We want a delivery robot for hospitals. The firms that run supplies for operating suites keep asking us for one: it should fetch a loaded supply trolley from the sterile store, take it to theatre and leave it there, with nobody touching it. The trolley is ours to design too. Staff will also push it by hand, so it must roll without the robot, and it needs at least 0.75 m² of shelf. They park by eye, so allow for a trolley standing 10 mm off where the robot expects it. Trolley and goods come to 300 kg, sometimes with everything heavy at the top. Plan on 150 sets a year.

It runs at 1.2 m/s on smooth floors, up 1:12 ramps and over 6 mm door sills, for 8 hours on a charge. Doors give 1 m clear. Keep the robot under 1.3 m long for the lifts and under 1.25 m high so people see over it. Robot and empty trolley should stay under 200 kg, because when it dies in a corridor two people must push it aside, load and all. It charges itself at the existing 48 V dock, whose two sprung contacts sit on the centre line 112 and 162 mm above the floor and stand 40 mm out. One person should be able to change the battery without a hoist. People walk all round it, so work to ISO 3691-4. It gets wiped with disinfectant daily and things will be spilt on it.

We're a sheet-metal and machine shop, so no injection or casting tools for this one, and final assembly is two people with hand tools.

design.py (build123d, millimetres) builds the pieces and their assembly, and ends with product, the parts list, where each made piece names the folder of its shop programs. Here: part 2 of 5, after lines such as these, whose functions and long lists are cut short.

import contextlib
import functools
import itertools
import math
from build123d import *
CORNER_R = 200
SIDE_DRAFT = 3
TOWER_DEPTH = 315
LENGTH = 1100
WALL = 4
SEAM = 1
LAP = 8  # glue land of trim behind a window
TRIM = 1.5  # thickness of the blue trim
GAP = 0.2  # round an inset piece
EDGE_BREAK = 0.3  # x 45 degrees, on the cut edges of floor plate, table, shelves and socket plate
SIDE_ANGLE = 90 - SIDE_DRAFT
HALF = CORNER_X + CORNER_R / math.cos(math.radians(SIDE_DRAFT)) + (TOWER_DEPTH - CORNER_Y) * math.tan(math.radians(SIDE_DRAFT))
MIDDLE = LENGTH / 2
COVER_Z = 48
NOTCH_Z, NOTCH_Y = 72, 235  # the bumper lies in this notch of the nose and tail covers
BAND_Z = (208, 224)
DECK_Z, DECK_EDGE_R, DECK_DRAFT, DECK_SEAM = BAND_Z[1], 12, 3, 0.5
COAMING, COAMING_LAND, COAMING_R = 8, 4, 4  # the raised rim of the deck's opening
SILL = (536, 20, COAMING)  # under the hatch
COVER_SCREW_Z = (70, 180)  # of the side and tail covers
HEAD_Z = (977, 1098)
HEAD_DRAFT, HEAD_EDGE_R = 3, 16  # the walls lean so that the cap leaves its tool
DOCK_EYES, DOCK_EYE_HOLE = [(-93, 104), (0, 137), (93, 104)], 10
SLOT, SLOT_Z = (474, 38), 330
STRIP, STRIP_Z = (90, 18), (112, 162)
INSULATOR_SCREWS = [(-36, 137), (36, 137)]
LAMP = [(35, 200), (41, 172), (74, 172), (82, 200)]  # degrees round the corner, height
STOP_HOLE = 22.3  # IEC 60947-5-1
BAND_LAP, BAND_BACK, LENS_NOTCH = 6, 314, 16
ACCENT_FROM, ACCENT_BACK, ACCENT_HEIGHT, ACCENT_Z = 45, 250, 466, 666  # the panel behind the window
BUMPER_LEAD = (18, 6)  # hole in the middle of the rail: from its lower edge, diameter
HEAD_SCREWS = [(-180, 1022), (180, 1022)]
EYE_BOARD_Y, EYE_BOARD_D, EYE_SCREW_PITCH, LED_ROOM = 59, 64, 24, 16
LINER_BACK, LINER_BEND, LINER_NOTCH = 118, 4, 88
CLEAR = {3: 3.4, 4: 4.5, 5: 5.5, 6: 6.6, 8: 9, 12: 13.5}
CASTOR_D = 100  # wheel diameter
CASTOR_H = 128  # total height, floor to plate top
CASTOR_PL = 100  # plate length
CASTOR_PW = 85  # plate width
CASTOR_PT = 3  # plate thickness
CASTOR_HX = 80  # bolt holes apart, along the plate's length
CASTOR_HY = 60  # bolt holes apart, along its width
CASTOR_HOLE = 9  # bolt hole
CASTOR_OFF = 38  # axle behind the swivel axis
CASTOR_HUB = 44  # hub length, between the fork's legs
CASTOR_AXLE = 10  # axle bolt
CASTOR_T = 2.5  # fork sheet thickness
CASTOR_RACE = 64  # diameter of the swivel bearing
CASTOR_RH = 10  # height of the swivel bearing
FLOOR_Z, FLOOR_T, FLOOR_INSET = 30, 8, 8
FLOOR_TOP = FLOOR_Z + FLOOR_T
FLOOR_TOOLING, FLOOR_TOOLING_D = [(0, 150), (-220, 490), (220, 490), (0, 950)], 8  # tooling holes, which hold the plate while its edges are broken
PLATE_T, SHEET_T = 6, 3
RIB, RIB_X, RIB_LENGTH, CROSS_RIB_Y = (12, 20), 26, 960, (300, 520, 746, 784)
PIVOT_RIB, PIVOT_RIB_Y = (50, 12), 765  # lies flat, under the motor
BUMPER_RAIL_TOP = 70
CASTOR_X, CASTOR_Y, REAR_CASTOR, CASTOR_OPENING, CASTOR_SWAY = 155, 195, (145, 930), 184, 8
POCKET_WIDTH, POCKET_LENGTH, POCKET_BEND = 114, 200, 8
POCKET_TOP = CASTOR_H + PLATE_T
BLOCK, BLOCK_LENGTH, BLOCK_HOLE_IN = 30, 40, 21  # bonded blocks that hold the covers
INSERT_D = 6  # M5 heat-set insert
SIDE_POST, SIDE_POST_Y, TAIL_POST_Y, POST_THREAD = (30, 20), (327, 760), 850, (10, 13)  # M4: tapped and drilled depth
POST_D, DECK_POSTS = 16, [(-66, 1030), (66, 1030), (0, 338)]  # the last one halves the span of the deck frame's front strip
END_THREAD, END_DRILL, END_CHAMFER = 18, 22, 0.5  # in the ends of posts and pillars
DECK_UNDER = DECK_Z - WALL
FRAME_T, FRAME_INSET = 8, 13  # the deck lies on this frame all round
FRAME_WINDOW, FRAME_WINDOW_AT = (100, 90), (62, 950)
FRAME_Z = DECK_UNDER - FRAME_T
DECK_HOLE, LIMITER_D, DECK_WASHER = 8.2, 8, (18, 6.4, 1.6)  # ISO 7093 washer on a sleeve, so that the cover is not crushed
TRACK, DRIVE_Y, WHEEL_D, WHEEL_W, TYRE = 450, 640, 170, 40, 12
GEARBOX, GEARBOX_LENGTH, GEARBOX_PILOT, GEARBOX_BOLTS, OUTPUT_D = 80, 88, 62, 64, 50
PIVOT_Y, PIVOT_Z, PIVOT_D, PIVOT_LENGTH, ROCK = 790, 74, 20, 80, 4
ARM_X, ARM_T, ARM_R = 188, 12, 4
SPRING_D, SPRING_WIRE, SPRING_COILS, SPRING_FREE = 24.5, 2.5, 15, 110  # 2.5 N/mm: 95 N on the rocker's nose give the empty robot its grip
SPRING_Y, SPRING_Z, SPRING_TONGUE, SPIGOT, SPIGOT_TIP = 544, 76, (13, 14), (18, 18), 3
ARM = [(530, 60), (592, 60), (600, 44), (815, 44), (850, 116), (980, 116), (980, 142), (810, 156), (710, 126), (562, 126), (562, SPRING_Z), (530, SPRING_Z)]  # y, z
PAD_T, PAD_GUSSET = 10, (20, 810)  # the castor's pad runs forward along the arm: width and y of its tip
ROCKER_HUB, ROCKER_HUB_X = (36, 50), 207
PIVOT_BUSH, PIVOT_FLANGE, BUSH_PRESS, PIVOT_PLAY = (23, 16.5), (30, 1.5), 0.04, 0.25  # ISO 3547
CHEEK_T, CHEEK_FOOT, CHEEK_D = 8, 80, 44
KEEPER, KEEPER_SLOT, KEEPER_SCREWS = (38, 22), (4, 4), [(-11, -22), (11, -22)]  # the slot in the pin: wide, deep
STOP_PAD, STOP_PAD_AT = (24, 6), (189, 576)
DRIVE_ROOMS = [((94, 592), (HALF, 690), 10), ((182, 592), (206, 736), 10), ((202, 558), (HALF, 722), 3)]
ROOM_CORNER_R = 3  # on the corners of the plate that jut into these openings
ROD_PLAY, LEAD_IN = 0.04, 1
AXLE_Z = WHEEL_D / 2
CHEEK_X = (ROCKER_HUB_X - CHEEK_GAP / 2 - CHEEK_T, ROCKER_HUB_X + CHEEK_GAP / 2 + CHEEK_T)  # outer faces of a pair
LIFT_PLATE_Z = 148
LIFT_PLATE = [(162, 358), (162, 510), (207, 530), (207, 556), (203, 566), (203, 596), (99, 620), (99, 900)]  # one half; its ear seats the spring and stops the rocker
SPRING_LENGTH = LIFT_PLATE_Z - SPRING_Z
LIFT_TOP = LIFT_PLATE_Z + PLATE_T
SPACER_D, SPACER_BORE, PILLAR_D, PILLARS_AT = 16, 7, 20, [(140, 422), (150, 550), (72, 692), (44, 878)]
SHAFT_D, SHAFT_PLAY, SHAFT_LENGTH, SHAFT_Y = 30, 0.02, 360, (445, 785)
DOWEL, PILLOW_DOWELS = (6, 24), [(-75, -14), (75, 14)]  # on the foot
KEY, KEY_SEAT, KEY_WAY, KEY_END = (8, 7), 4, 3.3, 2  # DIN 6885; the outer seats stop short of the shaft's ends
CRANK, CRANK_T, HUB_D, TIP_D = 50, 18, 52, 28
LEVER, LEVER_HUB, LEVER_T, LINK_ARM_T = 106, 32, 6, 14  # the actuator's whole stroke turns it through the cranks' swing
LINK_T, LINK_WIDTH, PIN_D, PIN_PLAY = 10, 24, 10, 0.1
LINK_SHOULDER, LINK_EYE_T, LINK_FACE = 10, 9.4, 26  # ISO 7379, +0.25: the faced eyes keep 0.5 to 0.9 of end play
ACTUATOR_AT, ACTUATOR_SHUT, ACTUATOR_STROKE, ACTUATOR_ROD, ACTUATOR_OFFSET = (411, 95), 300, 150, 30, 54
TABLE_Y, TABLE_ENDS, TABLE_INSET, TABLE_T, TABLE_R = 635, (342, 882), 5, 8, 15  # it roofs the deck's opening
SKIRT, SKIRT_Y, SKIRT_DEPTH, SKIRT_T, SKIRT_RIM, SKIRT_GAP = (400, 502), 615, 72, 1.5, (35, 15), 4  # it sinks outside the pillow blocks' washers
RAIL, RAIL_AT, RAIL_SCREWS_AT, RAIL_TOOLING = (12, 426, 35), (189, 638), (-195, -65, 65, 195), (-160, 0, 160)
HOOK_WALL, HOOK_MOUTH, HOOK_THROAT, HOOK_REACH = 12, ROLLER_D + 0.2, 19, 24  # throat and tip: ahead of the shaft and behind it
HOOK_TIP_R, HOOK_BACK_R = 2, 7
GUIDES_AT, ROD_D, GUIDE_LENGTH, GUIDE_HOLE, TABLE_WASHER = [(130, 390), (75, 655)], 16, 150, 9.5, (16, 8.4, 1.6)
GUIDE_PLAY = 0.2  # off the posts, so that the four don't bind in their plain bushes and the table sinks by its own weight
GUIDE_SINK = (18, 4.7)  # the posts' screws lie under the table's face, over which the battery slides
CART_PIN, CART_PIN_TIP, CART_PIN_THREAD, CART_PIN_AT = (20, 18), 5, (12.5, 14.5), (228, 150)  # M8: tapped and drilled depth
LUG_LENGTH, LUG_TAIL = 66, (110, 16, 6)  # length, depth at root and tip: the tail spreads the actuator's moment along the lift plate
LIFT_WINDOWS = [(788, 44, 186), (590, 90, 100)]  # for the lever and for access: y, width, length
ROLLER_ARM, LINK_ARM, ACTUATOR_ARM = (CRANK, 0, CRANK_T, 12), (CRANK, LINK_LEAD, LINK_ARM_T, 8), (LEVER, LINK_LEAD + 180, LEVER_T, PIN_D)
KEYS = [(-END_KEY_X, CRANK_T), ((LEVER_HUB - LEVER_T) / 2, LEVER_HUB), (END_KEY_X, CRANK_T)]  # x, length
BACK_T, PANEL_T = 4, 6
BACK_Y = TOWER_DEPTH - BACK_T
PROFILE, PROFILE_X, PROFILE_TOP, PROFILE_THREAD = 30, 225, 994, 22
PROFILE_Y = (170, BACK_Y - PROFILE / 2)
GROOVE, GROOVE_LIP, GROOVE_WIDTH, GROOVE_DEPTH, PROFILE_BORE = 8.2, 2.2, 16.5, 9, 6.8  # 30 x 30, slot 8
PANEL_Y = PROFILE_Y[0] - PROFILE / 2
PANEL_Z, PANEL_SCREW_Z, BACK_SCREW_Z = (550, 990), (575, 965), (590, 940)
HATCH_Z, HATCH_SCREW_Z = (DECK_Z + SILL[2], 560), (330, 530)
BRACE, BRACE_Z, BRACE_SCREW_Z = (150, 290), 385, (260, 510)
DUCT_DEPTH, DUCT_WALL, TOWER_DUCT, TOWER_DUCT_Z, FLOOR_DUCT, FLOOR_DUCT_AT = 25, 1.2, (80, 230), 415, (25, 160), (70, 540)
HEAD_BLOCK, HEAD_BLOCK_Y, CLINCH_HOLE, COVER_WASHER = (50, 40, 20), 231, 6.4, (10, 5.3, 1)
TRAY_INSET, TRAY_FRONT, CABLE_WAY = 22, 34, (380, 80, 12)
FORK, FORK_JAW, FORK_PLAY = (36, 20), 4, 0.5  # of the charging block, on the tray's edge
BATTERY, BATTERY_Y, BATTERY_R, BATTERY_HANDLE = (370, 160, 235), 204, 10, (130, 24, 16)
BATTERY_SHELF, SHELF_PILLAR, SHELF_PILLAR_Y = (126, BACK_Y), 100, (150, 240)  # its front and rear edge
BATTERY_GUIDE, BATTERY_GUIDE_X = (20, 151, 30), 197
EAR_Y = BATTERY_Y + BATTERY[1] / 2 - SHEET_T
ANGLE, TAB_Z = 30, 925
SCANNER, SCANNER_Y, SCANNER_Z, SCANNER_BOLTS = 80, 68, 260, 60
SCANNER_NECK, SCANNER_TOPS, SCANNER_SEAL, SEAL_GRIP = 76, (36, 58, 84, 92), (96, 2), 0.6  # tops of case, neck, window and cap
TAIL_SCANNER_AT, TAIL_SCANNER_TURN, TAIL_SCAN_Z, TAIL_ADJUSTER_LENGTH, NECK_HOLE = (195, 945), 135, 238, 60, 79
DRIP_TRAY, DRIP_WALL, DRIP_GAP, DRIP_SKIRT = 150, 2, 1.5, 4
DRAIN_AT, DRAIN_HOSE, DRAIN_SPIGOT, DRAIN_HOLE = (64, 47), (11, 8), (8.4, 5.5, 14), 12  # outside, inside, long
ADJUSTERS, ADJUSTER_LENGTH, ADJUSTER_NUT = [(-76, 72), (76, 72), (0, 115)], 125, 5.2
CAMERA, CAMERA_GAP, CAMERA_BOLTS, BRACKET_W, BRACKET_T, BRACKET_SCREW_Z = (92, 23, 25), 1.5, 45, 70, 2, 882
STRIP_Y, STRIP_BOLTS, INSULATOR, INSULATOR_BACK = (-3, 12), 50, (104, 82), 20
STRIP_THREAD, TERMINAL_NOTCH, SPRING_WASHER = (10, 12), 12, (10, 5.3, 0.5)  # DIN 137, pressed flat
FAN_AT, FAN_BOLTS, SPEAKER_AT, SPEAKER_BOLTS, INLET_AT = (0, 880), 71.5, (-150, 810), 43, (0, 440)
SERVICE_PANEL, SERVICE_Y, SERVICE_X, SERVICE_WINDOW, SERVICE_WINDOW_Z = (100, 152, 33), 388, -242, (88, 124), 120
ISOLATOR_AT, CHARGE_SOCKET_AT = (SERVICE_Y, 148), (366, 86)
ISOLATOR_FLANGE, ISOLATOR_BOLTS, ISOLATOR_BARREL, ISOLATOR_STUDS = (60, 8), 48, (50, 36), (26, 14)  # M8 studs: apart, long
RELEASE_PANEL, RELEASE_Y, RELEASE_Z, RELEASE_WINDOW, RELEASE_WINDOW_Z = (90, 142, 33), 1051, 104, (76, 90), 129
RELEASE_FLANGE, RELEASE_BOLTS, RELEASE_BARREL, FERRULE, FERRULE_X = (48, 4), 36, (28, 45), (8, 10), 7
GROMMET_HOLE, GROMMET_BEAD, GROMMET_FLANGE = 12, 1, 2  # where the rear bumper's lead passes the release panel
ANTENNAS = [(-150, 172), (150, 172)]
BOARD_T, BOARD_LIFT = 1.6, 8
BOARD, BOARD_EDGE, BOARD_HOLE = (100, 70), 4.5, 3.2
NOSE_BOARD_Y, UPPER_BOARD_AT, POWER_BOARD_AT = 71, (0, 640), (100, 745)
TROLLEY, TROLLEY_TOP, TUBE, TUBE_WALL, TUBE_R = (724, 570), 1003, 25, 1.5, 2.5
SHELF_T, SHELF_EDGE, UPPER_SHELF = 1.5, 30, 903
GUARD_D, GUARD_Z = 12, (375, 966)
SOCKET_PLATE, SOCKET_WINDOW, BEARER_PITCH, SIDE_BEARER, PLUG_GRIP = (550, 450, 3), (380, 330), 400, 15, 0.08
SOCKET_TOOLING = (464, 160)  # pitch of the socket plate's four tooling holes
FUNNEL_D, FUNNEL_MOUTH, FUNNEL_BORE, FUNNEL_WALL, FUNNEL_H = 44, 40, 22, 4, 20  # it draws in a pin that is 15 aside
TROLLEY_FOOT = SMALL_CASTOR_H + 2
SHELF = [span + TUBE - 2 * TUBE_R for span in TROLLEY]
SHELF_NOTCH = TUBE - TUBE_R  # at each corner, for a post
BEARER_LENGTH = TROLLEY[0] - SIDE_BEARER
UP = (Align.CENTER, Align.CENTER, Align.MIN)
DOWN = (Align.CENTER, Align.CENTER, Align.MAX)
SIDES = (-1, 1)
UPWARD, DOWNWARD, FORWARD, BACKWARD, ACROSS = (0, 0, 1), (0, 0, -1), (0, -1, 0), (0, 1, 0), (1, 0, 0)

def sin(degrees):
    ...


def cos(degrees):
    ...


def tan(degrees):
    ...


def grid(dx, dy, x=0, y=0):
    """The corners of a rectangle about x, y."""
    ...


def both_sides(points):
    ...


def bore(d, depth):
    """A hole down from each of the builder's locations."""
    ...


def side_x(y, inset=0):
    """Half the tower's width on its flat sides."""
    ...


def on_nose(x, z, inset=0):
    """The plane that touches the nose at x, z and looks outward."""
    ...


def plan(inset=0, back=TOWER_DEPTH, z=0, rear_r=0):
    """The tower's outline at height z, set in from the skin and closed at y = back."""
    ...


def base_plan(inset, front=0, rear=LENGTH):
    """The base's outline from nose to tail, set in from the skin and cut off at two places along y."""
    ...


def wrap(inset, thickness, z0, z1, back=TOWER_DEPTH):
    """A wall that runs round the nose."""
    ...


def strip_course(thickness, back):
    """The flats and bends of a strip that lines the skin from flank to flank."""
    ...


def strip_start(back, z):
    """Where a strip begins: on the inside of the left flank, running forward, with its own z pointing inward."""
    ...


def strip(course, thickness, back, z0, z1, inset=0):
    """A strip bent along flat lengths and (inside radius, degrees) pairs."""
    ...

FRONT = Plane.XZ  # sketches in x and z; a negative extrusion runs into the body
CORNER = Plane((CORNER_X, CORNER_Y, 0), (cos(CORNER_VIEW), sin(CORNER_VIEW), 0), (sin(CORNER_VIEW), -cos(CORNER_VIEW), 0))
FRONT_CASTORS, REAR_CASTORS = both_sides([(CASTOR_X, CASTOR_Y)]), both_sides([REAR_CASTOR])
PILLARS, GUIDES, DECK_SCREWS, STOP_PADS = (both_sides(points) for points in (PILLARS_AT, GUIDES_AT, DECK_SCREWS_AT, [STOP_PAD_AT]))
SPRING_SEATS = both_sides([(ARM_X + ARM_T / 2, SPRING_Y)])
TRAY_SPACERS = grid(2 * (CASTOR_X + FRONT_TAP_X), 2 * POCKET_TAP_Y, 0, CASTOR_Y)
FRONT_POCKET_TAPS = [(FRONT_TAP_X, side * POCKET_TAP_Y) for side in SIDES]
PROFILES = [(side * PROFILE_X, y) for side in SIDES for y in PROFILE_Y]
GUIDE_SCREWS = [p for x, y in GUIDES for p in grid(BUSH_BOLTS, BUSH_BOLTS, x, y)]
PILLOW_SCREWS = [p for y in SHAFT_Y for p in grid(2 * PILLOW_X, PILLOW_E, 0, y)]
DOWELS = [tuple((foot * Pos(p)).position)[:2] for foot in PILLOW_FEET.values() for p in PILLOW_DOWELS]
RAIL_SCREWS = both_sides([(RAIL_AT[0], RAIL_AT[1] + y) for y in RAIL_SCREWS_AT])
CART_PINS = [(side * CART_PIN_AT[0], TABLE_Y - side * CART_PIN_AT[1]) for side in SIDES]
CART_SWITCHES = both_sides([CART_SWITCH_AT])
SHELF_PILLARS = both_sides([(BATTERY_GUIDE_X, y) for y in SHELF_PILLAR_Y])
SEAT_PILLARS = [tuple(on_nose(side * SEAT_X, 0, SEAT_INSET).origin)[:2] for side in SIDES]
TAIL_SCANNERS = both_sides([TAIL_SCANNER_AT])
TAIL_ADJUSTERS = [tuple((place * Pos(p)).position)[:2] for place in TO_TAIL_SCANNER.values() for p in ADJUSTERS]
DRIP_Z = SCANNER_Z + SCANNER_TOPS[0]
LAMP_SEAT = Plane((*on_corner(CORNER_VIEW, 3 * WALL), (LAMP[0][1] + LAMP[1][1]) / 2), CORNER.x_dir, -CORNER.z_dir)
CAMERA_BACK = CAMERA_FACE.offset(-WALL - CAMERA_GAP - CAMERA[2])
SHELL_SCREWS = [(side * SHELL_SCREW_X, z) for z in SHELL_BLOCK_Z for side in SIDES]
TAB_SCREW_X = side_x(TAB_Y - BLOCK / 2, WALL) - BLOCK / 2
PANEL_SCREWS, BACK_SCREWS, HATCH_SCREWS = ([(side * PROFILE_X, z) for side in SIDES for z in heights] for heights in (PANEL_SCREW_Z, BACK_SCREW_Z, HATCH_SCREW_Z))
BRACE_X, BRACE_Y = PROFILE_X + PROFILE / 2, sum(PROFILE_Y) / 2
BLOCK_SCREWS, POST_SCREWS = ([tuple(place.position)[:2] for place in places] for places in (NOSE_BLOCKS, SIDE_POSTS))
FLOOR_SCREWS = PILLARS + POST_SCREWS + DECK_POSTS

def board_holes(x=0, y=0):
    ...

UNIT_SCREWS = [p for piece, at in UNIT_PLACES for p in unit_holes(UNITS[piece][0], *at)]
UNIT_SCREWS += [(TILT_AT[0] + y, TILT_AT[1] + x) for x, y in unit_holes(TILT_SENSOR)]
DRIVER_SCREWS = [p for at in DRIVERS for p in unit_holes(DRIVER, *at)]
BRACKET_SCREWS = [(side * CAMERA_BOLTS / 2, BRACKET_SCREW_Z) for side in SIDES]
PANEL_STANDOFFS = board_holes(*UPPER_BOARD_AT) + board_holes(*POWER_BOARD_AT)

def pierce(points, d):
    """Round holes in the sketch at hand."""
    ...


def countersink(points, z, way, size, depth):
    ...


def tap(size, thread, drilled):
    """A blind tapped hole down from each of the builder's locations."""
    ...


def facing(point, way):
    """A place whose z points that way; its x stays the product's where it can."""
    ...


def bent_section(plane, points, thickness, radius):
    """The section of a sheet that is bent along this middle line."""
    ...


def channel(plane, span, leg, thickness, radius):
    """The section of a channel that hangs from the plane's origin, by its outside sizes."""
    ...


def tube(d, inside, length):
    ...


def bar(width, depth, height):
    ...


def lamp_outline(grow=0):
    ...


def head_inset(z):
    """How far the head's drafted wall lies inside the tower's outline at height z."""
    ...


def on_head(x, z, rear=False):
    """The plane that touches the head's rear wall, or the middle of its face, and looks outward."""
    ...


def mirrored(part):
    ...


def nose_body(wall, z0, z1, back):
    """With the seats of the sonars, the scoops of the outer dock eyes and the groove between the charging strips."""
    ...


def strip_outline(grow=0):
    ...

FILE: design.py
def make_base_band():
    with BuildPart() as band:
        add(strip(strip_course(TRIM, BAND_BACK), TRIM, BAND_BACK, BAND_Z[0] - BAND_LAP, BAND_Z[1] + BAND_LAP))
        with Locations((0, 0, BAND_Z[1])):
            Box(LENS_NOTCH, 8 * WALL, 2 * LAP, align=UP, mode=Mode.SUBTRACT)
    return band.part


def accent_course():
    return [strip_course(TRIM, ACCENT_BACK)[0], (CORNER_R - WALL - TRIM, SIDE_ANGLE - ACCENT_FROM)]


def make_side_accent():
    return strip(accent_course(), TRIM, ACCENT_BACK, -ACCENT_HEIGHT / 2, ACCENT_HEIGHT / 2)


SIDE_SCREWS = list(itertools.product(SIDE_POST_Y, COVER_SCREW_Z))


def side_cover(side):
    """It is drawn in y and z; the right one has the service panel's window"""
    with BuildPart() as cover:
        with BuildSketch():
            with Locations((MIDDLE, (COVER_Z + BAND_Z[0]) / 2)):
                Rectangle(LENGTH - 2 * (TOWER_DEPTH + SEAM), BAND_Z[0] - COVER_Z)
            if side < 0:
                with Locations((SERVICE_Y, SERVICE_WINDOW_Z)):
                    RectangleRounded(*SERVICE_WINDOW, 8, mode=Mode.SUBTRACT)
        extrude(amount=WALL / 2, both=True)
        countersink(SIDE_SCREWS, side * WALL / 2, (0, 0, side), 4, WALL)
    return cover.part


def make_side_cover():
    return side_cover(1)


def make_service_cover():
    return side_cover(-1)


def deck_body(wall, below=0, ahead=0):
    """The deck cover's outside, or with a wall the room under it. It is drawn round the nose, and turned to the tail."""
    with BuildPart() as body:
        with BuildSketch(Plane.XY.offset(BAND_Z[0] - below)):
            add(plan(wall))
            with Locations((0, TOWER_DEPTH)):
                Rectangle(2 * side_x(TOWER_DEPTH, wall), LENGTH - 2 * TOWER_DEPTH - SEAM + ahead, align=(Align.CENTER, Align.MIN))
        extrude(amount=DECK_Z - wall - BAND_Z[0] + below, dir=UPWARD)
        draft(body.faces().filter_by(Axis.Z, reverse=True).sort_by(Axis.Y)[:-1], Plane.XY.offset(DECK_UNDER), DECK_DRAFT)
        fillet(body.edges().group_by(Axis.Z)[-1].sort_by(Axis.Y)[:-1], DECK_EDGE_R - wall)
        extrude(deck_opening(COAMING_LAND + COAMING - wall * tan(45 / 2), DECK_Z - wall), COAMING, taper=45)
        fillet(body.faces().filter_by(Plane.XY).sort_by(Axis.Z)[-2].inner_wires()[0].edges(), COAMING_R + wall)
        fillet(body.edges().group_by(Axis.Z)[-1], COAMING_R + WALL - wall)
    return body.part


def deck_opening(grow=0, z=DECK_Z + COAMING):
    with BuildSketch(Plane((0, LENGTH - SKIRT_Y, z))) as outline:
        RectangleRounded(*[span + 2 * (SKIRT_GAP + grow) for span in SKIRT], 11 + grow)
    return outline.sketch


def make_deck_cover():
    with BuildPart() as cover:
        add(deck_body(0))
        add(deck_body(WALL, 1, 1), mode=Mode.SUBTRACT)
        split(bisect_by=Plane.XY.offset(BAND_Z[0] + DECK_SEAM))
        extrude(deck_opening(), -WALL, mode=Mode.SUBTRACT)
        with Locations(*[(x, LENGTH - y, DECK_Z) for x, y in DECK_SCREWS]):
            bore(DECK_HOLE, WALL)
        with Locations(*[(x, LENGTH - y, DECK_Z) for x, y in TAIL_SCANNERS]):
            bore(NECK_HOLE, WALL)
    return cover.part


def make_hatch_sill():
    """Keeps what is spilt on the deck out of the tower."""
    return bar(*SILL)


def back_panel(z0, z1, screws, vents):
    with BuildSketch() as outline:
        with Locations((0, z0)):
            Rectangle(2 * side_x(BACK_Y, WALL) - SEAM, z1 - z0, align=(Align.CENTER, Align.MIN))
        pierce(screws, CLEAR[5])
        for at, length, count in vents:
            with Locations(at), GridLocations(0, 9, 1, count):
                SlotOverall(length, 4.5, mode=Mode.SUBTRACT)
    return outline.sketch


def make_tower_back():
    with BuildPart() as back:
        with BuildSketch():
            add(back_panel(HATCH_Z[1] + SEAM, HEAD_Z[0] - SEAM, BACK_SCREWS + SHELL_SCREWS[2:], [(FAN_AT, 60, 8), (SPEAKER_AT, 30, 4)]))
            pierce(grid(FAN_BOLTS, FAN_BOLTS, *FAN_AT) + grid(SPEAKER_BOLTS, SPEAKER_BOLTS, *SPEAKER_AT), CLEAR[4])
        extrude(amount=BACK_T)
    return back.part


def make_battery_hatch():
    with BuildPart() as hatch:
        extrude(back_panel(*HATCH_Z, HATCH_SCREWS + SHELL_SCREWS[:2], [(INLET_AT, 140, 5)]), BACK_T, dir=UPWARD)
    return hatch.part


def make_left_lamp_lens():
    with BuildPart() as lens:
        extrude(lamp_outline(LAP / 2), CORNER_R + 5, dir=CORNER.z_dir)
        split(bisect_by=Plane.XY.offset(LAMP[0][1] + SEAM), keep=Keep.BOTTOM)
        extrude(plan(WALL), BAND_Z[0], dir=UPWARD, mode=Mode.INTERSECT)
        extrude(lamp_outline(), CORNER_R + 5, dir=CORNER.z_dir)
        add(wrap(0, 2 * WALL, COVER_Z, BAND_Z[0]), mode=Mode.INTERSECT)
        with Locations(LAMP_SEAT):
            Box(40, 20, 4, align=DOWN)  # seat of the lamp
    return lens.part


def make_right_lamp_lens():
    return mirrored(make_left_lamp_lens())


def make_slot_liner():
    """Floor, back wall and roof of one half of the scanner's slot, notched for the scanner. Cement fills its seams."""
    with BuildPart() as liner:
        extrude(channel(Plane((0, LINER_BACK, 0), DOWNWARD, ACROSS), SLOT[1] + 2 * WALL, LINER_BACK, WALL, LINER_BEND), HALF, both=True)
        extrude(plan(WALL), SLOT[1], both=True, mode=Mode.INTERSECT)
        with Locations((GAP, 0, 0)):
            Box(SLOT[0] / 2 - GAP, LINER_BACK, 2 * SLOT[1], align=(Align.MIN, Align.MIN, Align.CENTER), mode=Mode.INTERSECT)
        with Locations((0, SCANNER_Y - LINER_NOTCH / 2, 0)):
            Box(LINER_NOTCH, LINER_BACK, 2 * SLOT[1], align=(Align.CENTER, Align.MIN, Align.CENTER), mode=Mode.SUBTRACT)
    return liner.part


def make_scanner_hood():
    """Closes the notch over the scanner, and ties the liner's halves together."""
    with BuildPart() as lid:
        with BuildSketch():
            with Locations((0, LINER_BACK)):
                RectangleRounded(LINER_NOTCH + 2 * LAP, LINER_BACK - SCANNER_Y + LINER_NOTCH / 2 + LAP, 4, align=(Align.CENTER, Align.MAX))
        extrude(amount=TRIM)
    return lid.part


def make_drip_tray():
    """Catches what runs into the scanner's slot; its back wall stands behind the liner's notch, and its skirt fits over the scanner's case."""
    back, rim = LINER_BACK + DRIP_GAP + DRIP_WALL, SLOT_Z - SLOT[1] / 2 - WALL - DRIP_GAP - DRIP_Z
    with BuildPart() as tray:
        for inset, mode in ((0, Mode.ADD), (DRIP_WALL, Mode.SUBTRACT)):
            with BuildSketch(Plane.XY.offset(inset)) as outline:
                add(plan(WALL + DRIP_GAP + inset))
                Rectangle(DRIP_TRAY - 2 * inset, back - inset, align=(Align.CENTER, Align.MIN), mode=Mode.INTERSECT)
                fillet(outline.vertices(), 6 - inset)
            extrude(amount=rim, mode=mode)
        with Locations((0, back, rim)):
            Box(LINER_NOTCH + 4 * LAP, DRIP_WALL, SLOT[1] + 2 * WALL + DRIP_GAP, align=(Align.CENTER, Align.MAX, Align.MIN))
        with BuildSketch():
            with Locations((0, SCANNER_Y)):
                RectangleRounded(SCANNER + 2 * (GAP + DRIP_WALL), SCANNER + 2 * (GAP + DRIP_WALL), 10 + DRIP_WALL)
                RectangleRounded(SCANNER + 2 * GAP, SCANNER + 2 * GAP, 10, mode=Mode.SUBTRACT)
        extrude(amount=-DRIP_SKIRT)
        with Locations((0, SCANNER_Y, DRIP_WALL)):
            bore(NECK_HOLE, DRIP_WALL)
        with Locations(DRAIN_AT):
            Cylinder(DRAIN_SPIGOT[0] / 2, DRAIN_SPIGOT[2], align=DOWN)
            chamfer(tray.edges().sort_by(Axis.Z)[0], END_CHAMFER)
            Hole(DRAIN_SPIGOT[1] / 2)
    return tray.part


def make_scanner_seal():
    """It is stretched round a scanner's neck, and bonded to the deck or the drip tray."""
    return tube(SCANNER_SEAL[0], SCANNER_NECK - SEAL_GRIP, SCANNER_SEAL[1])


def make_cover_block():
    with BuildPart() as block:
        with Locations((BLOCK_HOLE_IN - BLOCK / 2, 0)):
            Box(BLOCK, BLOCK, BLOCK_LENGTH, align=UP)
        Hole(INSERT_D / 2)
    return block.part


def make_seat_block():
    return bar(BLOCK, BLOCK, BLOCK_LENGTH)


def make_shell_block():
    """Its outer end is mitred to the flank's draft."""
    with BuildPart() as block:
        with BuildSketch():
            mitre = BLOCK / 2 * tan(SIDE_DRAFT)
            Polygon((-BLOCK / 2, -BLOCK / 2), (BLOCK / 2 - mitre, -BLOCK / 2), (BLOCK / 2 + mitre, BLOCK / 2), (-BLOCK / 2, BLOCK / 2), align=None)
        extrude(amount=BLOCK / 2, both=True)
        with Locations(facing((0, BLOCK / 2, 0), BACKWARD)):
            bore(INSERT_D, BLOCK)
    return block.part


def make_head_block():
    """Seats the head on the tower's top plate; its outer end is bevelled to the head's draft."""
    length, width, height = HEAD_BLOCK
    lean = height / 2 * tan(HEAD_DRAFT)
    with BuildPart() as block:
        with BuildSketch(FRONT):
            Polygon((-length, -height / 2), (lean, -height / 2), (-lean, height / 2), (-length, height / 2), align=None)
        extrude(amount=width / 2, both=True)
    return block.part


def make_charging_strip():
    with BuildPart() as contact:
        with BuildSketch():
            SlotOverall(*STRIP)
        extrude(amount=STRIP_Y[0] - STRIP_Y[1])
        chamfer(contact.edges().group_by(Axis.Z)[0], 1)
        with GridLocations(STRIP_BOLTS / 2, 0, 3, 1):  # the middle hole takes the ring terminal
            tap(5, *STRIP_THREAD)
    return contact.part


def make_strip_insulator():
    with BuildPart() as block:
        with BuildSketch(FRONT):
            with Locations((0, sum(STRIP_Z) / 2)):
                RectangleRounded(*INSULATOR, 8)
        extrude(amount=-INSULATOR_BACK)
        add(nose_body(WALL, COVER_Z, BAND_Z[0], TOWER_DEPTH), mode=Mode.INTERSECT)
        extrude(strip_outline(2 * GAP), STRIP_Y[1] + 5, dir=BACKWARD, mode=Mode.SUBTRACT)
        with Locations(*[facing((side * STRIP_BOLTS / 2, 0, z), FORWARD) for side in SIDES for z in STRIP_Z]):
            bore(CLEAR[5], INSULATOR_BACK)
        with Locations(on_nose(*DOCK_EYES[1])):
            bore(DOCK_EYE_HOLE + 2, INSULATOR_BACK)
        with Locations(*[on_nose(x, z) for x, z in INSULATOR_SCREWS]):
            bore(3.3, 2 * INSULATOR_BACK)
        rearward = (Align.CENTER, Align.MIN, Align.CENTER)
        with Locations((0, INSULATOR_BACK, LIFT_PLATE_Z + PLATE_T / 2)):  # the fork leads the dock's push into the battery tray
            Box(*FORK, PLATE_T + 2 * FORK_JAW, align=rearward)
        with Locations((0, TRAY_FRONT - FORK_PLAY, LIFT_PLATE_Z + PLATE_T / 2)):
            Box(*FORK, PLATE_T + 2 * FORK_PLAY, align=rearward, mode=Mode.SUBTRACT)
        chamfer(block.edges().group_by(Axis.Y)[-1].filter_by(Axis.X), 1)
        with BuildSketch(FRONT):  # the terminals lie in these notches, on the bare brass
            with Locations(*[(0, z + side * STRIP[1] / 2) for side, z in zip(SIDES, STRIP_Z)]):
                SlotCenterToCenter(STRIP[1], TERMINAL_NOTCH, rotation=90)
        extrude(amount=-INSULATOR_BACK - FORK[1], mode=Mode.SUBTRACT)
    return block.part


# ---------------------------------------------------------------- chassis and rockers


def square_corners(face):
    """The vertices at which a face's outline turns sharply."""
    edges = face.outer_wire().order_edges()
    return [face.vertices().sort_by_distance(edge @ 0)[0] for k, edge in enumerate(edges) if (edges[k - 1] % 1).get_angle(edge % 0) > 45]


def floor_outline():
    with BuildSketch(Plane.XY.offset(FLOOR_Z)) as outline:
        add(base_plan(FLOOR_INSET))
        pierce(FRONT_CASTORS, CASTOR_OPENING)
        with Locations(*REAR_CASTORS):
            SlotCenterToCenter(CASTOR_SWAY, CASTOR_OPENING, rotation=90, mode=Mode.SUBTRACT)
        for (x0, y0), (x1, y1), radius in DRIVE_ROOMS:
            with Locations(*both_sides([((x0 + x1) / 2, (y0 + y1) / 2)])):
                RectangleRounded(x1 - x0, y1 - y0, radius, mode=Mode.SUBTRACT)
        fillet(square_corners(outline.face()), ROOM_CORNER_R)
        pierce([DRAIN_AT], DRAIN_HOLE)
        pierce(FLOOR_TOOLING, FLOOR_TOOLING_D)
    return outline.sketch


def make_floor_plate():
    with BuildPart() as floor:
        extrude(floor_outline(), FLOOR_T, dir=UPWARD)
        chamfer(floor.faces().filter_by(Plane.XY).edges(), EDGE_BREAK)
        with Locations(*[(x, y, FLOOR_TOP) for x, y in DRIVER_SCREWS]):
            bore(4, FLOOR_T)
        countersink(FLOOR_SCREWS, FLOOR_Z, DOWNWARD, 6, FLOOR_T)
        countersink(BLOCK_SCREWS, FLOOR_Z, DOWNWARD, 5, FLOOR_T)
    return floor.part


def make_long_rib():
    return bar(RIB[0], RIB_LENGTH, RIB[1])


def make_cross_rib():
    return bar(2 * RIB_X - RIB[0], *RIB)


def make_pivot_rib():
    return bar(CHEEK_X[0] - RIB_X - RIB[0] / 2, *PIVOT_RIB)


def rail_course():
    return strip_course(FLOOR_INSET - WALL + SHEET_T, NOTCH_Y)


def rail_start():
    return strip_start(NOTCH_Y, FLOOR_TOP).offset(FLOOR_INSET - WALL)


def bumper_lead():
    return facing((0, FLOOR_INSET, FLOOR_TOP + BUMPER_LEAD[0]), BACKWARD)


def make_bumper_rail():
    with BuildPart() as rail:
        add(strip(rail_course(), SHEET_T, NOTCH_Y, FLOOR_TOP, BUMPER_RAIL_TOP, FLOOR_INSET - WALL))
        with Locations(bumper_lead()):
            Hole(BUMPER_LEAD[1] / 2, 2 * SHEET_T)
    return rail.part


def make_front_castor_pocket():
    with BuildPart() as pocket:
        extrude(channel(Plane.YZ, POCKET_LENGTH, POCKET_TOP - FLOOR_TOP, PLATE_T, POCKET_BEND), POCKET_WIDTH / 2, both=True)
        with GridLocations(CASTOR_HX, CASTOR_HY, 2, 2):
            bore(CLEAR[8], PLATE_T)
        with Locations(*FRONT_POCKET_TAPS):
            bore(6, PLATE_T)
    return pocket.part


def on_service_panel(y, z):
    return y - SERVICE_Y, z - FLOOR_TOP - SERVICE_PANEL[1] / 2


ISOLATOR_SCREWS = grid(ISOLATOR_BOLTS, ISOLATOR_BOLTS, *on_service_panel(*ISOLATOR_AT))


def make_service_panel():
    with BuildPart() as panel:
        add(pan(*SERVICE_PANEL, SHEET_T, 2.5 * SHEET_T))
        with BuildSketch():
            for at, d in ((ISOLATOR_AT, ISOLATOR_BARREL[0] + 1), (CHARGE_SOCKET_AT, STOP_HOLE)):
                with Locations(on_service_panel(*at)):
                    Circle(d / 2)
        extrude(amount=-SHEET_T, mode=Mode.SUBTRACT)
        with Locations(*ISOLATOR_SCREWS):
            bore(4, SHEET_T)
    return panel.part


def on_release_panel(z):
    return 0, z - FLOOR_TOP - RELEASE_PANEL[1] / 2


RELEASE_SCREWS = grid(RELEASE_BOLTS, RELEASE_BOLTS, *on_release_panel(RELEASE_Z))


def make_release_panel():
    with BuildPart() as panel:
        add(pan(*RELEASE_PANEL, SHEET_T, 2.5 * SHEET_T))
        for z, d in ((RELEASE_Z, RELEASE_BARREL[0] + 1), (FLOOR_TOP + BUMPER_LEAD[0], GROMMET_HOLE)):
            with Locations(on_release_panel(z)):
                bore(d, SHEET_T)
        with Locations(*RELEASE_SCREWS):
            bore(4, SHEET_T)
    return panel.part


def make_pivot_cheek():
    """The pin lies at the origin."""
    with BuildPart() as cheek:
        with BuildSketch() as outline:
            with Locations((0, FLOOR_TOP - PIVOT_Z)):
                Trapezoid(CHEEK_FOOT, PIVOT_Z - FLOOR_TOP + CHEEK_D / 2, 72, align=(Align.CENTER, Align.MIN))
            fillet(outline.vertices().group_by(Axis.Y)[-1], CHEEK_D / 2)
            pierce([(0, 0)], PIVOT_D)
            pierce(KEEPER_SCREWS, 5)
        extrude(amount=CHEEK_T / 2, both=True)
    return cheek.part


def arm_plate():
    with BuildSketch() as outline:
        Polygon(*ARM, align=None)
        fillet(outline.vertices(), ARM_R)
        with Locations((SPRING_Y, SPRING_Z)):
            RectangleRounded(SPRING_TONGUE[0], 2 * SPRING_TONGUE[1], ARM_R)
        pierce([(PIVOT_Y, PIVOT_Z)], ROCKER_HUB[0] + GAP)
    return outline.sketch


def make_rocker_arm():
    """It is drawn in y and z."""
    with BuildPart() as arm:
        with BuildSketch():
            add(arm_plate())
            pierce([(DRIVE_Y, AXLE_Z)], GEARBOX_PILOT)
            pierce(grid(GEARBOX_BOLTS, GEARBOX_BOLTS, DRIVE_Y, AXLE_Z), CLEAR[6])
        extrude(amount=ARM_T / 2, both=True)
    return arm.part


def make_wheel_spring():
    return tube(SPRING_D, SPRING_D - 2 * SPRING_WIRE, SPRING_LENGTH)


def make_spring_spigot():
    return tapped_pin(*SPIGOT, SPIGOT_TIP, CART_PIN_THREAD)


def make_rocker_hub():
    with BuildPart() as hub:
        add(tube(ROCKER_HUB[0], PIVOT_BUSH[0], ROCKER_HUB[1]))
        chamfer(hub.edges().filter_by(GeomType.CIRCLE), END_CHAMFER)
    return hub.part

def make_castor_pad():
    x, y = REAR_CASTOR
    with BuildPart() as pad:
        with BuildSketch():
            Polygon((ARM_X, PAD_GUSSET[1]), (ARM_X, y + CASTOR_PL / 2), (x - CASTOR_PW / 2, y + CASTOR_PL / 2), (x - CASTOR_PW / 2, y - CASTOR_PL / 2),
                    (ARM_X - PAD_GUSSET[0], PAD_GUSSET[1]), align=None)
            pierce(grid(CASTOR_HY, CASTOR_HX, x, y), 8)
        extrude(amount=PAD_T / 2, both=True)
    return pad.part


KEEPER_SLOT_Z = CHEEK_X[1] - CHEEK_X[0] + SHEET_T / 2


def make_pivot_pin():
    """Its outer end is slotted for the keeper, and tapped for a puller."""
    with BuildPart() as pin:
        Cylinder((PIVOT_D - ROD_PLAY) / 2, PIVOT_LENGTH, align=UP)
        chamfer(pin.edges().filter_by(GeomType.CIRCLE), LEAD_IN)
        with Locations((0, 0, PIVOT_LENGTH)):
            tap(6, END_THREAD, END_DRILL)
        with Locations((PIVOT_D / 2, 0, KEEPER_SLOT_Z)):
            Box(2 * KEEPER_SLOT[1], PIVOT_D, KEEPER_SLOT[0], mode=Mode.SUBTRACT)
    return pin.part


def make_pin_keeper():
    with BuildPart() as keeper:
        with BuildSketch():
            with Locations((0, KEEPER_SLOT[1] - PIVOT_D / 2 - GAP)):
                RectangleRounded(*KEEPER, 2, align=(Align.CENTER, Align.MAX))
            pierce(KEEPER_SCREWS, CLEAR[5])
        extrude(amount=SHEET_T / 2, both=True)
    return keeper.part


def make_stop_pad():
    with BuildPart() as pad:
        Cylinder(STOP_PAD[0] / 2, STOP_PAD[1], align=UP)
    return pad.part


def pillar(d, length):
    """A bar with an M6 thread in each end."""
    with BuildPart() as post:
        Cylinder(d / 2, length, align=UP)
        chamfer(post.edges().filter_by(GeomType.CIRCLE), END_CHAMFER)
        with Locations(facing((0, 0, 0), DOWNWARD), facing((0, 0, length), UPWARD)):
            tap(6, END_THREAD, END_DRILL)
    return post.part


def make_deck_post():
    return pillar(POST_D, FRAME_Z - FLOOR_TOP)


def make_lift_pillar():
    return pillar(PILLAR_D, LIFT_PLATE_Z - FLOOR_TOP)


def make_spacer():
    return tube(SPACER_D, SPACER_BORE, LIFT_PLATE_Z - POCKET_TOP)


def make_side_post():
    """Carries the deck frame, and takes the screws of a cover in its outer face."""
    length = FRAME_Z - FLOOR_TOP
    with BuildPart() as post:
        with Locations((BLOCK_HOLE_IN - SIDE_POST[0] / 2, 0)):
            Box(*SIDE_POST, length, align=UP)
        with Locations(facing((0, 0, 0), DOWNWARD), facing((0, 0, length), UPWARD)):
            tap(6, END_THREAD, END_DRILL)
        with Locations(*[facing((BLOCK_HOLE_IN, 0, z - FLOOR_TOP), ACROSS) for z in COVER_SCREW_Z]):
            tap(4, *POST_THREAD)
    return post.part


def make_deck_frame():
    with BuildPart() as frame:
        with BuildSketch():
            add(base_plan(FRAME_INSET, TOWER_DEPTH + SEAM))
            with Locations((0, SKIRT_Y)):
                RectangleRounded(*[span + 2 * SKIRT_GAP for span in SKIRT], 11, mode=Mode.SUBTRACT)
            with Locations(*both_sides([FRAME_WINDOW_AT])):
                RectangleRounded(*FRAME_WINDOW, 11, mode=Mode.SUBTRACT)
            pierce(TAIL_SCANNERS, NECK_HOLE)
            pierce(DECK_SCREWS + TAIL_ADJUSTERS, 6)
        extrude(amount=FRAME_T, dir=UPWARD)
        countersink(POST_SCREWS + DECK_POSTS, FRAME_T, UPWARD, 6, FRAME_T)
    return frame.part


# ---------------------------------------------------------------- lift


def make_lift_plate():
    with BuildPart() as plate:
        with BuildSketch() as outline:
            Polygon(*LIFT_PLATE, *[(-x, y) for x, y in LIFT_PLATE[::-1]], align=None)
            fillet(outline.vertices(), 6)
            for y, width, length in LIFT_WINDOWS:
                with Locations((0, y)):
                    RectangleRounded(width, length, 10, mode=Mode.SUBTRACT)
            pierce(PILLOW_SCREWS, CLEAR[12])
            pierce(DOWELS, DOWEL[0])
            pierce(PILLARS, CLEAR[6])
            pierce(SPRING_SEATS, CLEAR[8])
            pierce(GUIDES, ROD_D + 4)
            pierce(GUIDE_SCREWS, 4)
        extrude(amount=PLATE_T)
    return plate.part


def make_actuator_lug():
    rise, eye = LIFT_PLATE_Z - ACTUATOR_AT[1], TIP_D / 2
    end, root, tip = eye + LUG_TAIL[0], rise - LUG_TAIL[1], rise - LUG_TAIL[2]
    with BuildPart() as lug:
        with BuildSketch() as outline:
            Polygon((-eye, -eye), (eye, -eye), (eye, root), (end, tip), (end, rise), (eye - LUG_LENGTH, rise), align=None)
            fillet(outline.vertices().group_by(Axis.Y)[1], PLATE_T + 2)
            fillet(outline.vertices().group_by(Axis.Y)[0], eye)
            pierce([(0, 0)], PIN_D)
        extrude(amount=PLATE_T)
    return lug.part


def make_lift_shaft():
    with BuildPart() as shaft:
        Cylinder((SHAFT_D - SHAFT_PLAY) / 2, SHAFT_LENGTH, align=UP)
        chamfer(shaft.edges().filter_by(GeomType.CIRCLE), END_CHAMFER)
        with BuildSketch(Plane.YZ.offset(SHAFT_D / 2 - KEY_SEAT)):
            for x, length in KEYS:
                with Locations((0, SHAFT_LENGTH / 2 + x)):
                    SlotOverall(length, KEY[0], rotation=90)
        extrude(amount=KEY_SEAT, mode=Mode.SUBTRACT)
    return shaft.part


def arm_outline(length, angle):
    """A hub with one tapered arm; the keyway lies toward +x."""
    lean = math.degrees(math.asin((HUB_D - TIP_D) / 2 / length))
    with BuildSketch(Plane((0, 0, 0), (cos(angle), sin(angle), 0))) as outline:
        Circle(HUB_D / 2)
        with Locations((length, 0)):
            Circle(TIP_D / 2)
        flank = [(x + d / 2 * sin(lean), d / 2 * cos(lean)) for x, d in ((length, TIP_D), (0, HUB_D))]
        Polygon(*flank, *[(x, -y) for x, y in flank[::-1]], align=None)
    return outline.sketch


def crank(hub_length, arms):
    """A keyed hub with a set screw, and arms of (length, angle, thickness, hole)."""
    with BuildPart() as lever:
        Cylinder(HUB_D / 2, hub_length, align=UP)
        for length, angle, thickness, hole in arms:
            extrude(arm_outline(length, angle), thickness, dir=UPWARD)
            with Locations((length * cos(angle), length * sin(angle))):
                Hole(hole / 2)
        with Locations(facing((0, 0, 0), DOWNWARD), facing((0, 0, hub_length), UPWARD)):
            CounterSinkHole(SHAFT_D / 2, SHAFT_D / 2 + END_CHAMFER, counter_sink_angle=90)
        Box(SHAFT_D / 2 + KEY_WAY, KEY[0], hub_length, align=(Align.MIN, Align.CENTER, Align.MIN), mode=Mode.SUBTRACT)
        with Locations(facing((0, -HUB_D / 2, hub_length / 2), FORWARD)):
            bore(6, HUB_D / 2)
    return lever.part


def make_roller_crank():
    return crank(CRANK_T, [ROLLER_ARM])


def make_link_crank():
    return crank(LEVER_HUB, [LINK_ARM])


def make_drive_lever():
    return crank(LEVER_HUB, [LINK_ARM, ACTUATOR_ARM])


def make_link():
    span = SHAFT_Y[1] - SHAFT_Y[0]
    with BuildPart() as link:
        with BuildSketch():
            SlotCenterToCenter(span, LINK_WIDTH)
            pierce([(side * span / 2, 0) for side in SIDES], PIN_D)
        extrude(amount=LINK_T)
        with Locations(*[(side * span / 2, 0, LINK_EYE_T) for side in SIDES]):
            Box(LINK_FACE, LINK_FACE, LINK_T, align=UP, mode=Mode.SUBTRACT)
    return link.part


def pan(width, length, edge, thickness, corner):
    """A sheet with its top at z = 0 and four edges turned down between notched corners."""
    with BuildPart() as tray:
        extrude(channel(Plane.XZ, width, edge, thickness, thickness), length / 2 - corner, both=True)
        extrude(channel(Plane.YZ, length, edge, thickness, thickness), width / 2 - corner, both=True)
    return tray.part


def make_table():
    with BuildPart() as table:
        with BuildSketch() as outline:
            add(base_plan(TABLE_INSET, *TABLE_ENDS))
            corners = outline.vertices().group_by(Axis.Y)
            fillet(corners[0] + corners[-1], TABLE_R)
            pierce(GUIDES, GUIDE_HOLE)
            pierce(CART_PINS, CLEAR[8])
            pierce(CART_SWITCHES, 12)
        extrude(amount=TABLE_T, dir=UPWARD)
        countersink(RAIL_SCREWS, TABLE_T, UPWARD, 6, TABLE_T)
        with Locations(*[(x, y, TABLE_T) for x, y in GUIDES]):
            bore(*GUIDE_SINK)
    return table.part


def make_table_skirt():
    """Clamped between table and rails; it stays inside the coaming over the whole stroke."""
    with BuildPart() as skirt:
        add(pan(*SKIRT, SKIRT_DEPTH, SKIRT_T, 2.5 * SKIRT_T))
        with BuildSketch():
            RectangleRounded(*[span - 2 * rim for span, rim in zip(SKIRT, SKIRT_RIM)], 10)
            with Locations(*[(x, y - SKIRT_Y) for x, y in RAIL_SCREWS]):
                Circle(CLEAR[6] / 2)
        extrude(amount=-SKIRT_T, mode=Mode.SUBTRACT)
    return skirt.part


def rail_outline():
    """Seen from the side: the rollers' track, and a hook over each shaft that is open to the rear."""
    shafts = [y - RAIL_AT[1] for y in SHAFT_Y]
    with BuildSketch(Plane.YZ) as outline:
        Rectangle(*RAIL[1:], align=(Align.CENTER, Align.MAX))
        with Locations(*[(y + HOOK_REACH, 0) for y in shafts]):
            Rectangle(HOOK_WALL + HOOK_THROAT + HOOK_REACH, RAIL[2] + HOOK_MOUTH + HOOK_WALL, align=Align.MAX)
        with Locations(*[(y - HOOK_THROAT, -RAIL[2]) for y in shafts]):
            SlotOverall(2 * CRANK, HOOK_MOUTH, align=(Align.MIN, Align.MAX), mode=Mode.SUBTRACT)
        for edge, radius in ((HOOK_REACH, HOOK_TIP_R), (-HOOK_THROAT - HOOK_WALL, HOOK_BACK_R)):
            fillet([v for v in outline.vertices() for y in shafts if abs(v.X - y - edge) < GAP], radius)
    return outline.sketch


def make_table_rail():
    with BuildPart() as rail:
        extrude(rail_outline(), RAIL[0] / 2, both=True)
        with Locations(*[facing((0, y, -RAIL[2] / 2), ACROSS) for y in RAIL_TOOLING]):
            Hole(CLEAR[6] / 2)  # tooling holes, which hold the rail while its outline is milled
        with Locations(*[(0, y) for y in RAIL_SCREWS_AT]):
            tap(6, END_THREAD, END_DRILL)
    return rail.part


def tapped_pin(d, length, tip, thread):
    """A pin with a tapered tip, which an M8 screw draws down onto z = 0."""
    with BuildPart() as pin:
        Cylinder(d / 2, length, align=UP)
        chamfer(pin.edges().sort_by(Axis.Z)[-1], tip)
        with Locations(facing((0, 0, 0), DOWNWARD)):
            tap(8, *thread)
    return pin.part


TABLE_POST = (ROD_D - GUIDE_PLAY, GUIDE_LENGTH, LEAD_IN, (END_THREAD, END_DRILL))


def make_table_post():
    return tapped_pin(*TABLE_POST)


def make_cart_pin():
    return tapped_pin(*CART_PIN, CART_PIN_TIP, CART_PIN_THREAD)


# ---------------------------------------------------------------- tower frame and boards


def make_battery_tray():
    with BuildPart() as tray:
        with BuildSketch():
            add(plan(TRAY_INSET, BACK_Y))
            with Locations((0, TRAY_FRONT)):
                Rectangle(2 * PROFILE_X + PROFILE, TOWER_DEPTH, align=(Align.CENTER, Align.MIN), mode=Mode.INTERSECT)
            with Locations((0, BATTERY_Y)):
                RectangleRounded(BATTERY[0] - 70, BATTERY[1] - 70, 15, mode=Mode.SUBTRACT)
            with Locations(*[(side * BRACE_X, BRACE_Y) for side in SIDES]):  # wider than the ducts above, so that no cable touches an edge
                RectangleRounded(2 * DUCT_DEPTH + 6, TOWER_DUCT[0] + 6, 6, mode=Mode.SUBTRACT)
            pierce(PROFILES, CLEAR[8])
            pierce(TRAY_SPACERS + SHELF_PILLARS + SEAT_PILLARS, CLEAR[6])
            pierce(ADJUSTERS, 6)
            pierce([DRAIN_AT], DRAIN_HOLE)
            pierce(board_holes(0, NOSE_BOARD_Y), 3)
        extrude(amount=PLATE_T, dir=UPWARD)
    return tray.part


def make_shelf_pillar():
    return pillar(POST_D, SHELF_PILLAR)


def make_battery_shelf():
    with BuildPart() as shelf:
        with BuildSketch():
            with Locations((0, sum(BATTERY_SHELF) / 2)):
                RectangleRounded(2 * BATTERY_GUIDE_X + BATTERY_GUIDE[0], BATTERY_SHELF[1] - BATTERY_SHELF[0], 4)
            pierce(SHELF_PILLARS, CLEAR[6])
        extrude(amount=PLATE_T)
    return shelf.part


def make_battery_guide():
    """The pack's ear is screwed to its rear end, at y = 0."""
    with BuildPart() as guide:
        Box(*BATTERY_GUIDE, align=(Align.CENTER, Align.MAX, Align.CENTER))
        with Locations(*[(0, y - EAR_Y) for y in SHELF_PILLAR_Y]):
            Hole(CLEAR[6] / 2)
        with Locations(facing((0, 0, 0), BACKWARD)):
            tap(6, END_THREAD, END_DRILL)
    return guide.part


def make_shell_bracket():
    """One leg lies on a post's outer face, x = 0; the other stands out from it, on y = 0."""
    half = SHEET_T / 2
    with BuildPart() as bracket:
        extrude(bent_section(Plane.XY, [(half, ANGLE), (half, half), (ANGLE, half)], SHEET_T, SHEET_T), ANGLE / 2, both=True)
        with Locations(facing((0, ANGLE / 2, 0), ACROSS), facing((TAB_SCREW_X - BRACE_X, 0, 0), BACKWARD)):
            Hole(CLEAR[5] / 2, SHEET_T)
    return bracket.part


def profile_section():
    lip, floor = PROFILE / 2 - GROOVE_LIP, PROFILE / 2 - GROOVE_DEPTH
    half = [(PROFILE / 2 + 1, GROOVE / 2), (lip, GROOVE / 2), (lip, GROOVE_WIDTH / 2), (lip - 1.8, GROOVE_WIDTH / 2), (floor, GROOVE_WIDTH / 2 - 5)]
    with BuildSketch() as section:
        RectangleRounded(PROFILE, PROFILE, 2)
        with PolarLocations(0, 4):
            Polygon(*half, *[(x, -y) for x, y in half[::-1]], align=None, mode=Mode.SUBTRACT)
        Circle(PROFILE_BORE / 2, mode=Mode.SUBTRACT)
    return section.sketch


def make_tower_post():
    with BuildPart() as post:
        extrude(profile_section(), PROFILE_TOP - LIFT_TOP, dir=UPWARD)
        with Locations(facing((0, 0, 0), DOWNWARD), facing((0, 0, PROFILE_TOP - LIFT_TOP), UPWARD)):
            bore(8, PROFILE_THREAD)
    return post.part


def make_tower_brace():
    with BuildPart() as brace:
        with BuildSketch():
            RectangleRounded(*BRACE, 6)
            pierce(grid(PROFILE_Y[1] - PROFILE_Y[0], BRACE_SCREW_Z[1] - BRACE_SCREW_Z[0]), CLEAR[5])
        extrude(amount=SHEET_T)
    return brace.part


def make_tower_top_plate():
    """Its rear edge is turned up against the head's leaning wall."""
    flange = [(TOWER_DEPTH - head_inset(z) - WALL - SHEET_T / 2, z) for z in (PROFILE_TOP + SHEET_T / 2, HEAD_SCREWS[0][1] + 12)]
    with BuildPart() as plate:
        extrude(bent_section(Plane.YZ, [(PANEL_Y, flange[0][1]), *flange], SHEET_T, 4), PROFILE_X + PROFILE / 2, both=True)
        with BuildSketch(Plane.XY.offset(PROFILE_TOP)):
            with Locations((0, sum(PROFILE_Y) / 2)):
                RectangleRounded(*CABLE_WAY)
            with Locations(*PROFILES):
                Circle(CLEAR[8] / 2)
            with Locations(*ANTENNAS):
                Circle(CLEAR[6] / 2)
        extrude(amount=SHEET_T, mode=Mode.SUBTRACT)
        with Locations(*[on_head(x, z, rear=True) for x, z in HEAD_SCREWS]):
            bore(CLINCH_HOLE, 3 * WALL)
    return plate.part


def make_electronics_plate():
    with BuildPart() as plate:
        with BuildSketch():
            with Locations((0, sum(PANEL_Z) / 2)):
                RectangleRounded(2 * PROFILE_X + PROFILE, PANEL_Z[1] - PANEL_Z[0], 6)
            pierce(PANEL_SCREWS, CLEAR[5])
            pierce(UNIT_SCREWS + BRACKET_SCREWS, 4)
            pierce(PANEL_STANDOFFS, 3)
        extrude(amount=PANEL_T)
    return plate.part


def make_camera_bracket():
    tab = [CAMERA_BACK.from_local_coords((0, v, -BRACKET_T / 2)) for v in (10, -24)]
    foot = PANEL_Y - PANEL_T - BRACKET_T / 2
    with BuildPart() as bracket:
        extrude(bent_section(Plane.YZ, [*[(p.Y, p.Z) for p in tab], (foot, tab[1].Z), (foot, BRACKET_SCREW_Z - 10)], BRACKET_T, BRACKET_T), BRACKET_W / 2, both=True)
        with Locations(CAMERA_BACK), GridLocations(CAMERA_BOLTS, 0, 2, 1):
            Hole(CLEAR[3] / 2, 2 * BRACKET_T)
        with Locations(*[facing((x, foot, z), FORWARD) for x, z in BRACKET_SCREWS]):
            Hole(CLEAR[4] / 2, BRACKET_T)
    return bracket.part


def make_scanner_plate():
    with BuildPart() as plate:
        with BuildSketch():
            with Locations((0, SCANNER_Y + 7)):
                RectangleRounded(SCANNER, SCANNER + 14, 6)
            with Locations((0, ADJUSTERS[0][1])):
                SlotCenterToCenter(2 * ADJUSTERS[1][0], 30)
            pierce(ADJUSTERS, CLEAR[6])
            pierce(grid(SCANNER_BOLTS, SCANNER_BOLTS, 0, SCANNER_Y), CLEAR[4])
        extrude(amount=SHEET_T)
    return plate.part


def bare_board():
    with BuildPart() as bare:
        with BuildSketch():
            Rectangle(*BOARD)
            pierce(board_holes(), BOARD_HOLE)
        extrude(amount=BOARD_T)
    return bare.part


def make_sensor_board():
    return bare_board()


def make_power_board():
    return bare_board()


def make_eye_board():
    with BuildPart() as bare:
        Cylinder(EYE_BOARD_D / 2, BOARD_T, align=UP)
        with GridLocations(0, EYE_SCREW_PITCH, 1, 2):
            Hole(BOARD_HOLE / 2)
    return bare.part


# ---------------------------------------------------------------- trolley


def box_tube(width, length):
    with BuildPart() as stock:
        with BuildSketch():
            RectangleRounded(width, TUBE, TUBE_R)
            RectangleRounded(width - 2 * TUBE_WALL, TUBE - 2 * TUBE_WALL, TUBE_R - TUBE_WALL, mode=Mode.SUBTRACT)
        extrude(amount=length)
    return stock.part


def make_trolley_post():
    return box_tube(TUBE, TROLLEY_TOP - TROLLEY_FOOT)


def make_bearer():
    return box_tube(TUBE, BEARER_LENGTH)


def make_side_bearer():
    return box_tube(SIDE_BEARER, TROLLEY[1] - TUBE)


def make_shelf():
    return pan(*SHELF, SHELF_EDGE, SHELF_T, SHELF_NOTCH)


def make_long_guard_rail():
    return tube(GUARD_D, GUARD_D - 2 * TUBE_WALL, TROLLEY[0] - TUBE)


def make_short_guard_rail():
    return tube(GUARD_D, GUARD_D - 2 * TUBE_WALL, TROLLEY[1] - TUBE)


def make_socket_plate():
    with BuildPart() as plate:
        with BuildSketch():
            RectangleRounded(*SOCKET_PLATE[:2], 12)
            RectangleRounded(*SOCKET_WINDOW, 20, mode=Mode.SUBTRACT)
            pierce([(x, y - TABLE_Y) for x, y in CART_PINS], FUNNEL_D + GAP)
            pierce(grid(*SOCKET_TOOLING), CLEAR[6])
        extrude(amount=SOCKET_PLATE[2])
    return plate.part


def funnel_section():
    """Its outside and its inside, as radius and height from the mouth."""
    neck, land = FUNNEL_BORE / 2 + FUNNEL_WALL, 2 * SOCKET_PLATE[2]
    return ([(FUNNEL_D / 2, 0), (FUNNEL_D / 2, land), (neck, land + FUNNEL_D / 2 - neck), (neck, FUNNEL_H)],
            [(FUNNEL_MOUTH / 2, 0), (FUNNEL_BORE / 2, (FUNNEL_MOUTH - FUNNEL_BORE) / 2), (FUNNEL_BORE / 2, FUNNEL_H)])


def make_pin_funnel():
    outside, inside = funnel_section()
    with BuildPart() as funnel:
        with BuildSketch(Plane.XZ):
            Polygon(*outside, *inside[::-1], align=None)
        revolve(axis=Axis.Z)
    return funnel.part


# ---------------------------------------------------------------- bought units


def make_castor_plate():
    with BuildPart() as plate:
        with Locations((0, 0, -CASTOR_PT / 2)):
            Box(CASTOR_PL, CASTOR_PW, CASTOR_PT)
        fillet(plate.edges().filter_by(Axis.Z), 2.5 * CASTOR_PT)
        with GridLocations(CASTOR_HX, CASTOR_HY, 2, 2):
            Hole(CASTOR_HOLE / 2)
        with Locations((0, 0, -CASTOR_PT)):  # upper ball race
            Cone(0.36 * CASTOR_RACE, 0.46 * CASTOR_RACE, 0.45 * CASTOR_RH, rotation=(180, 0, 0), align=(Align.CENTER, Align.CENTER, Align.MIN))
        floor = CASTOR_PT + CASTOR_RH + CASTOR_T
        with Locations((0, 0, -floor / 2 - 0.2)):  # king pin, riveted under the fork
            Cylinder(CASTOR_AXLE / 2 + 1, floor + 0.4 - CASTOR_PT)
        with Locations((0, 0, -floor - 0.2)):
            Cone(0.8 * CASTOR_AXLE + 1, 0.6 * CASTOR_AXLE, 0.3 * CASTOR_AXLE, rotation=(180, 0, 0), align=(Align.CENTER, Align.CENTER, Align.MIN))
        Cylinder(0.8 * CASTOR_AXLE, CASTOR_PT, mode=Mode.SUBTRACT)  # the pin's head lies sunk in the plate
    return plate.part


def make_castor_fork():
    top, axle = -CASTOR_PT - CASTOR_RH, CASTOR_D / 2 - CASTOR_H
    with BuildPart() as fork:
        with BuildSketch(Plane.YZ):  # bent sheet: a crown and two legs
            with Locations((0, top - CASTOR_H)):
                RectangleRounded(CASTOR_HUB + 2 * CASTOR_T, 2 * CASTOR_H, 2.5 * CASTOR_T)
                RectangleRounded(CASTOR_HUB, 2 * CASTOR_H - 2 * CASTOR_T, 1.5 * CASTOR_T, mode=Mode.SUBTRACT)
        extrude(amount=2 * CASTOR_D, both=True)
        with BuildSketch(Plane.XZ):  # outline from the side
            with Locations((-CASTOR_OFF, axle)):
                Circle(1.3 * CASTOR_AXLE)
            with Locations((0, top - CASTOR_RH / 2)):
                Rectangle(CASTOR_RACE, CASTOR_RH)
            make_hull()
        extrude(amount=CASTOR_D, both=True, mode=Mode.INTERSECT)
        with Locations((0, 0, top)):  # lower ball race
            Cone(CASTOR_RACE / 2, 0.46 * CASTOR_RACE, 0.5 * CASTOR_RH, align=(Align.CENTER, Align.CENTER, Align.MIN))
        with Locations((0, 0, top)):
            Cylinder(CASTOR_AXLE / 2 + 1.1, 3 * CASTOR_RH, mode=Mode.SUBTRACT)
        with Locations(Location((-CASTOR_OFF, 0, axle), (90, 0, 0))):
            Cylinder(CASTOR_AXLE / 2, CASTOR_HUB + 2 * CASTOR_T + 1.6 * CASTOR_AXLE)
        for side in (-1, 1):  # bolt head and nut
            with BuildSketch(Plane((-CASTOR_OFF, side * (CASTOR_HUB / 2 + CASTOR_T), axle), (1, 0, 0), (0, side, 0))):
                RegularPolygon(0.8 * CASTOR_AXLE, 6, major_radius=False)
            extrude(amount=0.65 * CASTOR_AXLE)
    return fork.part
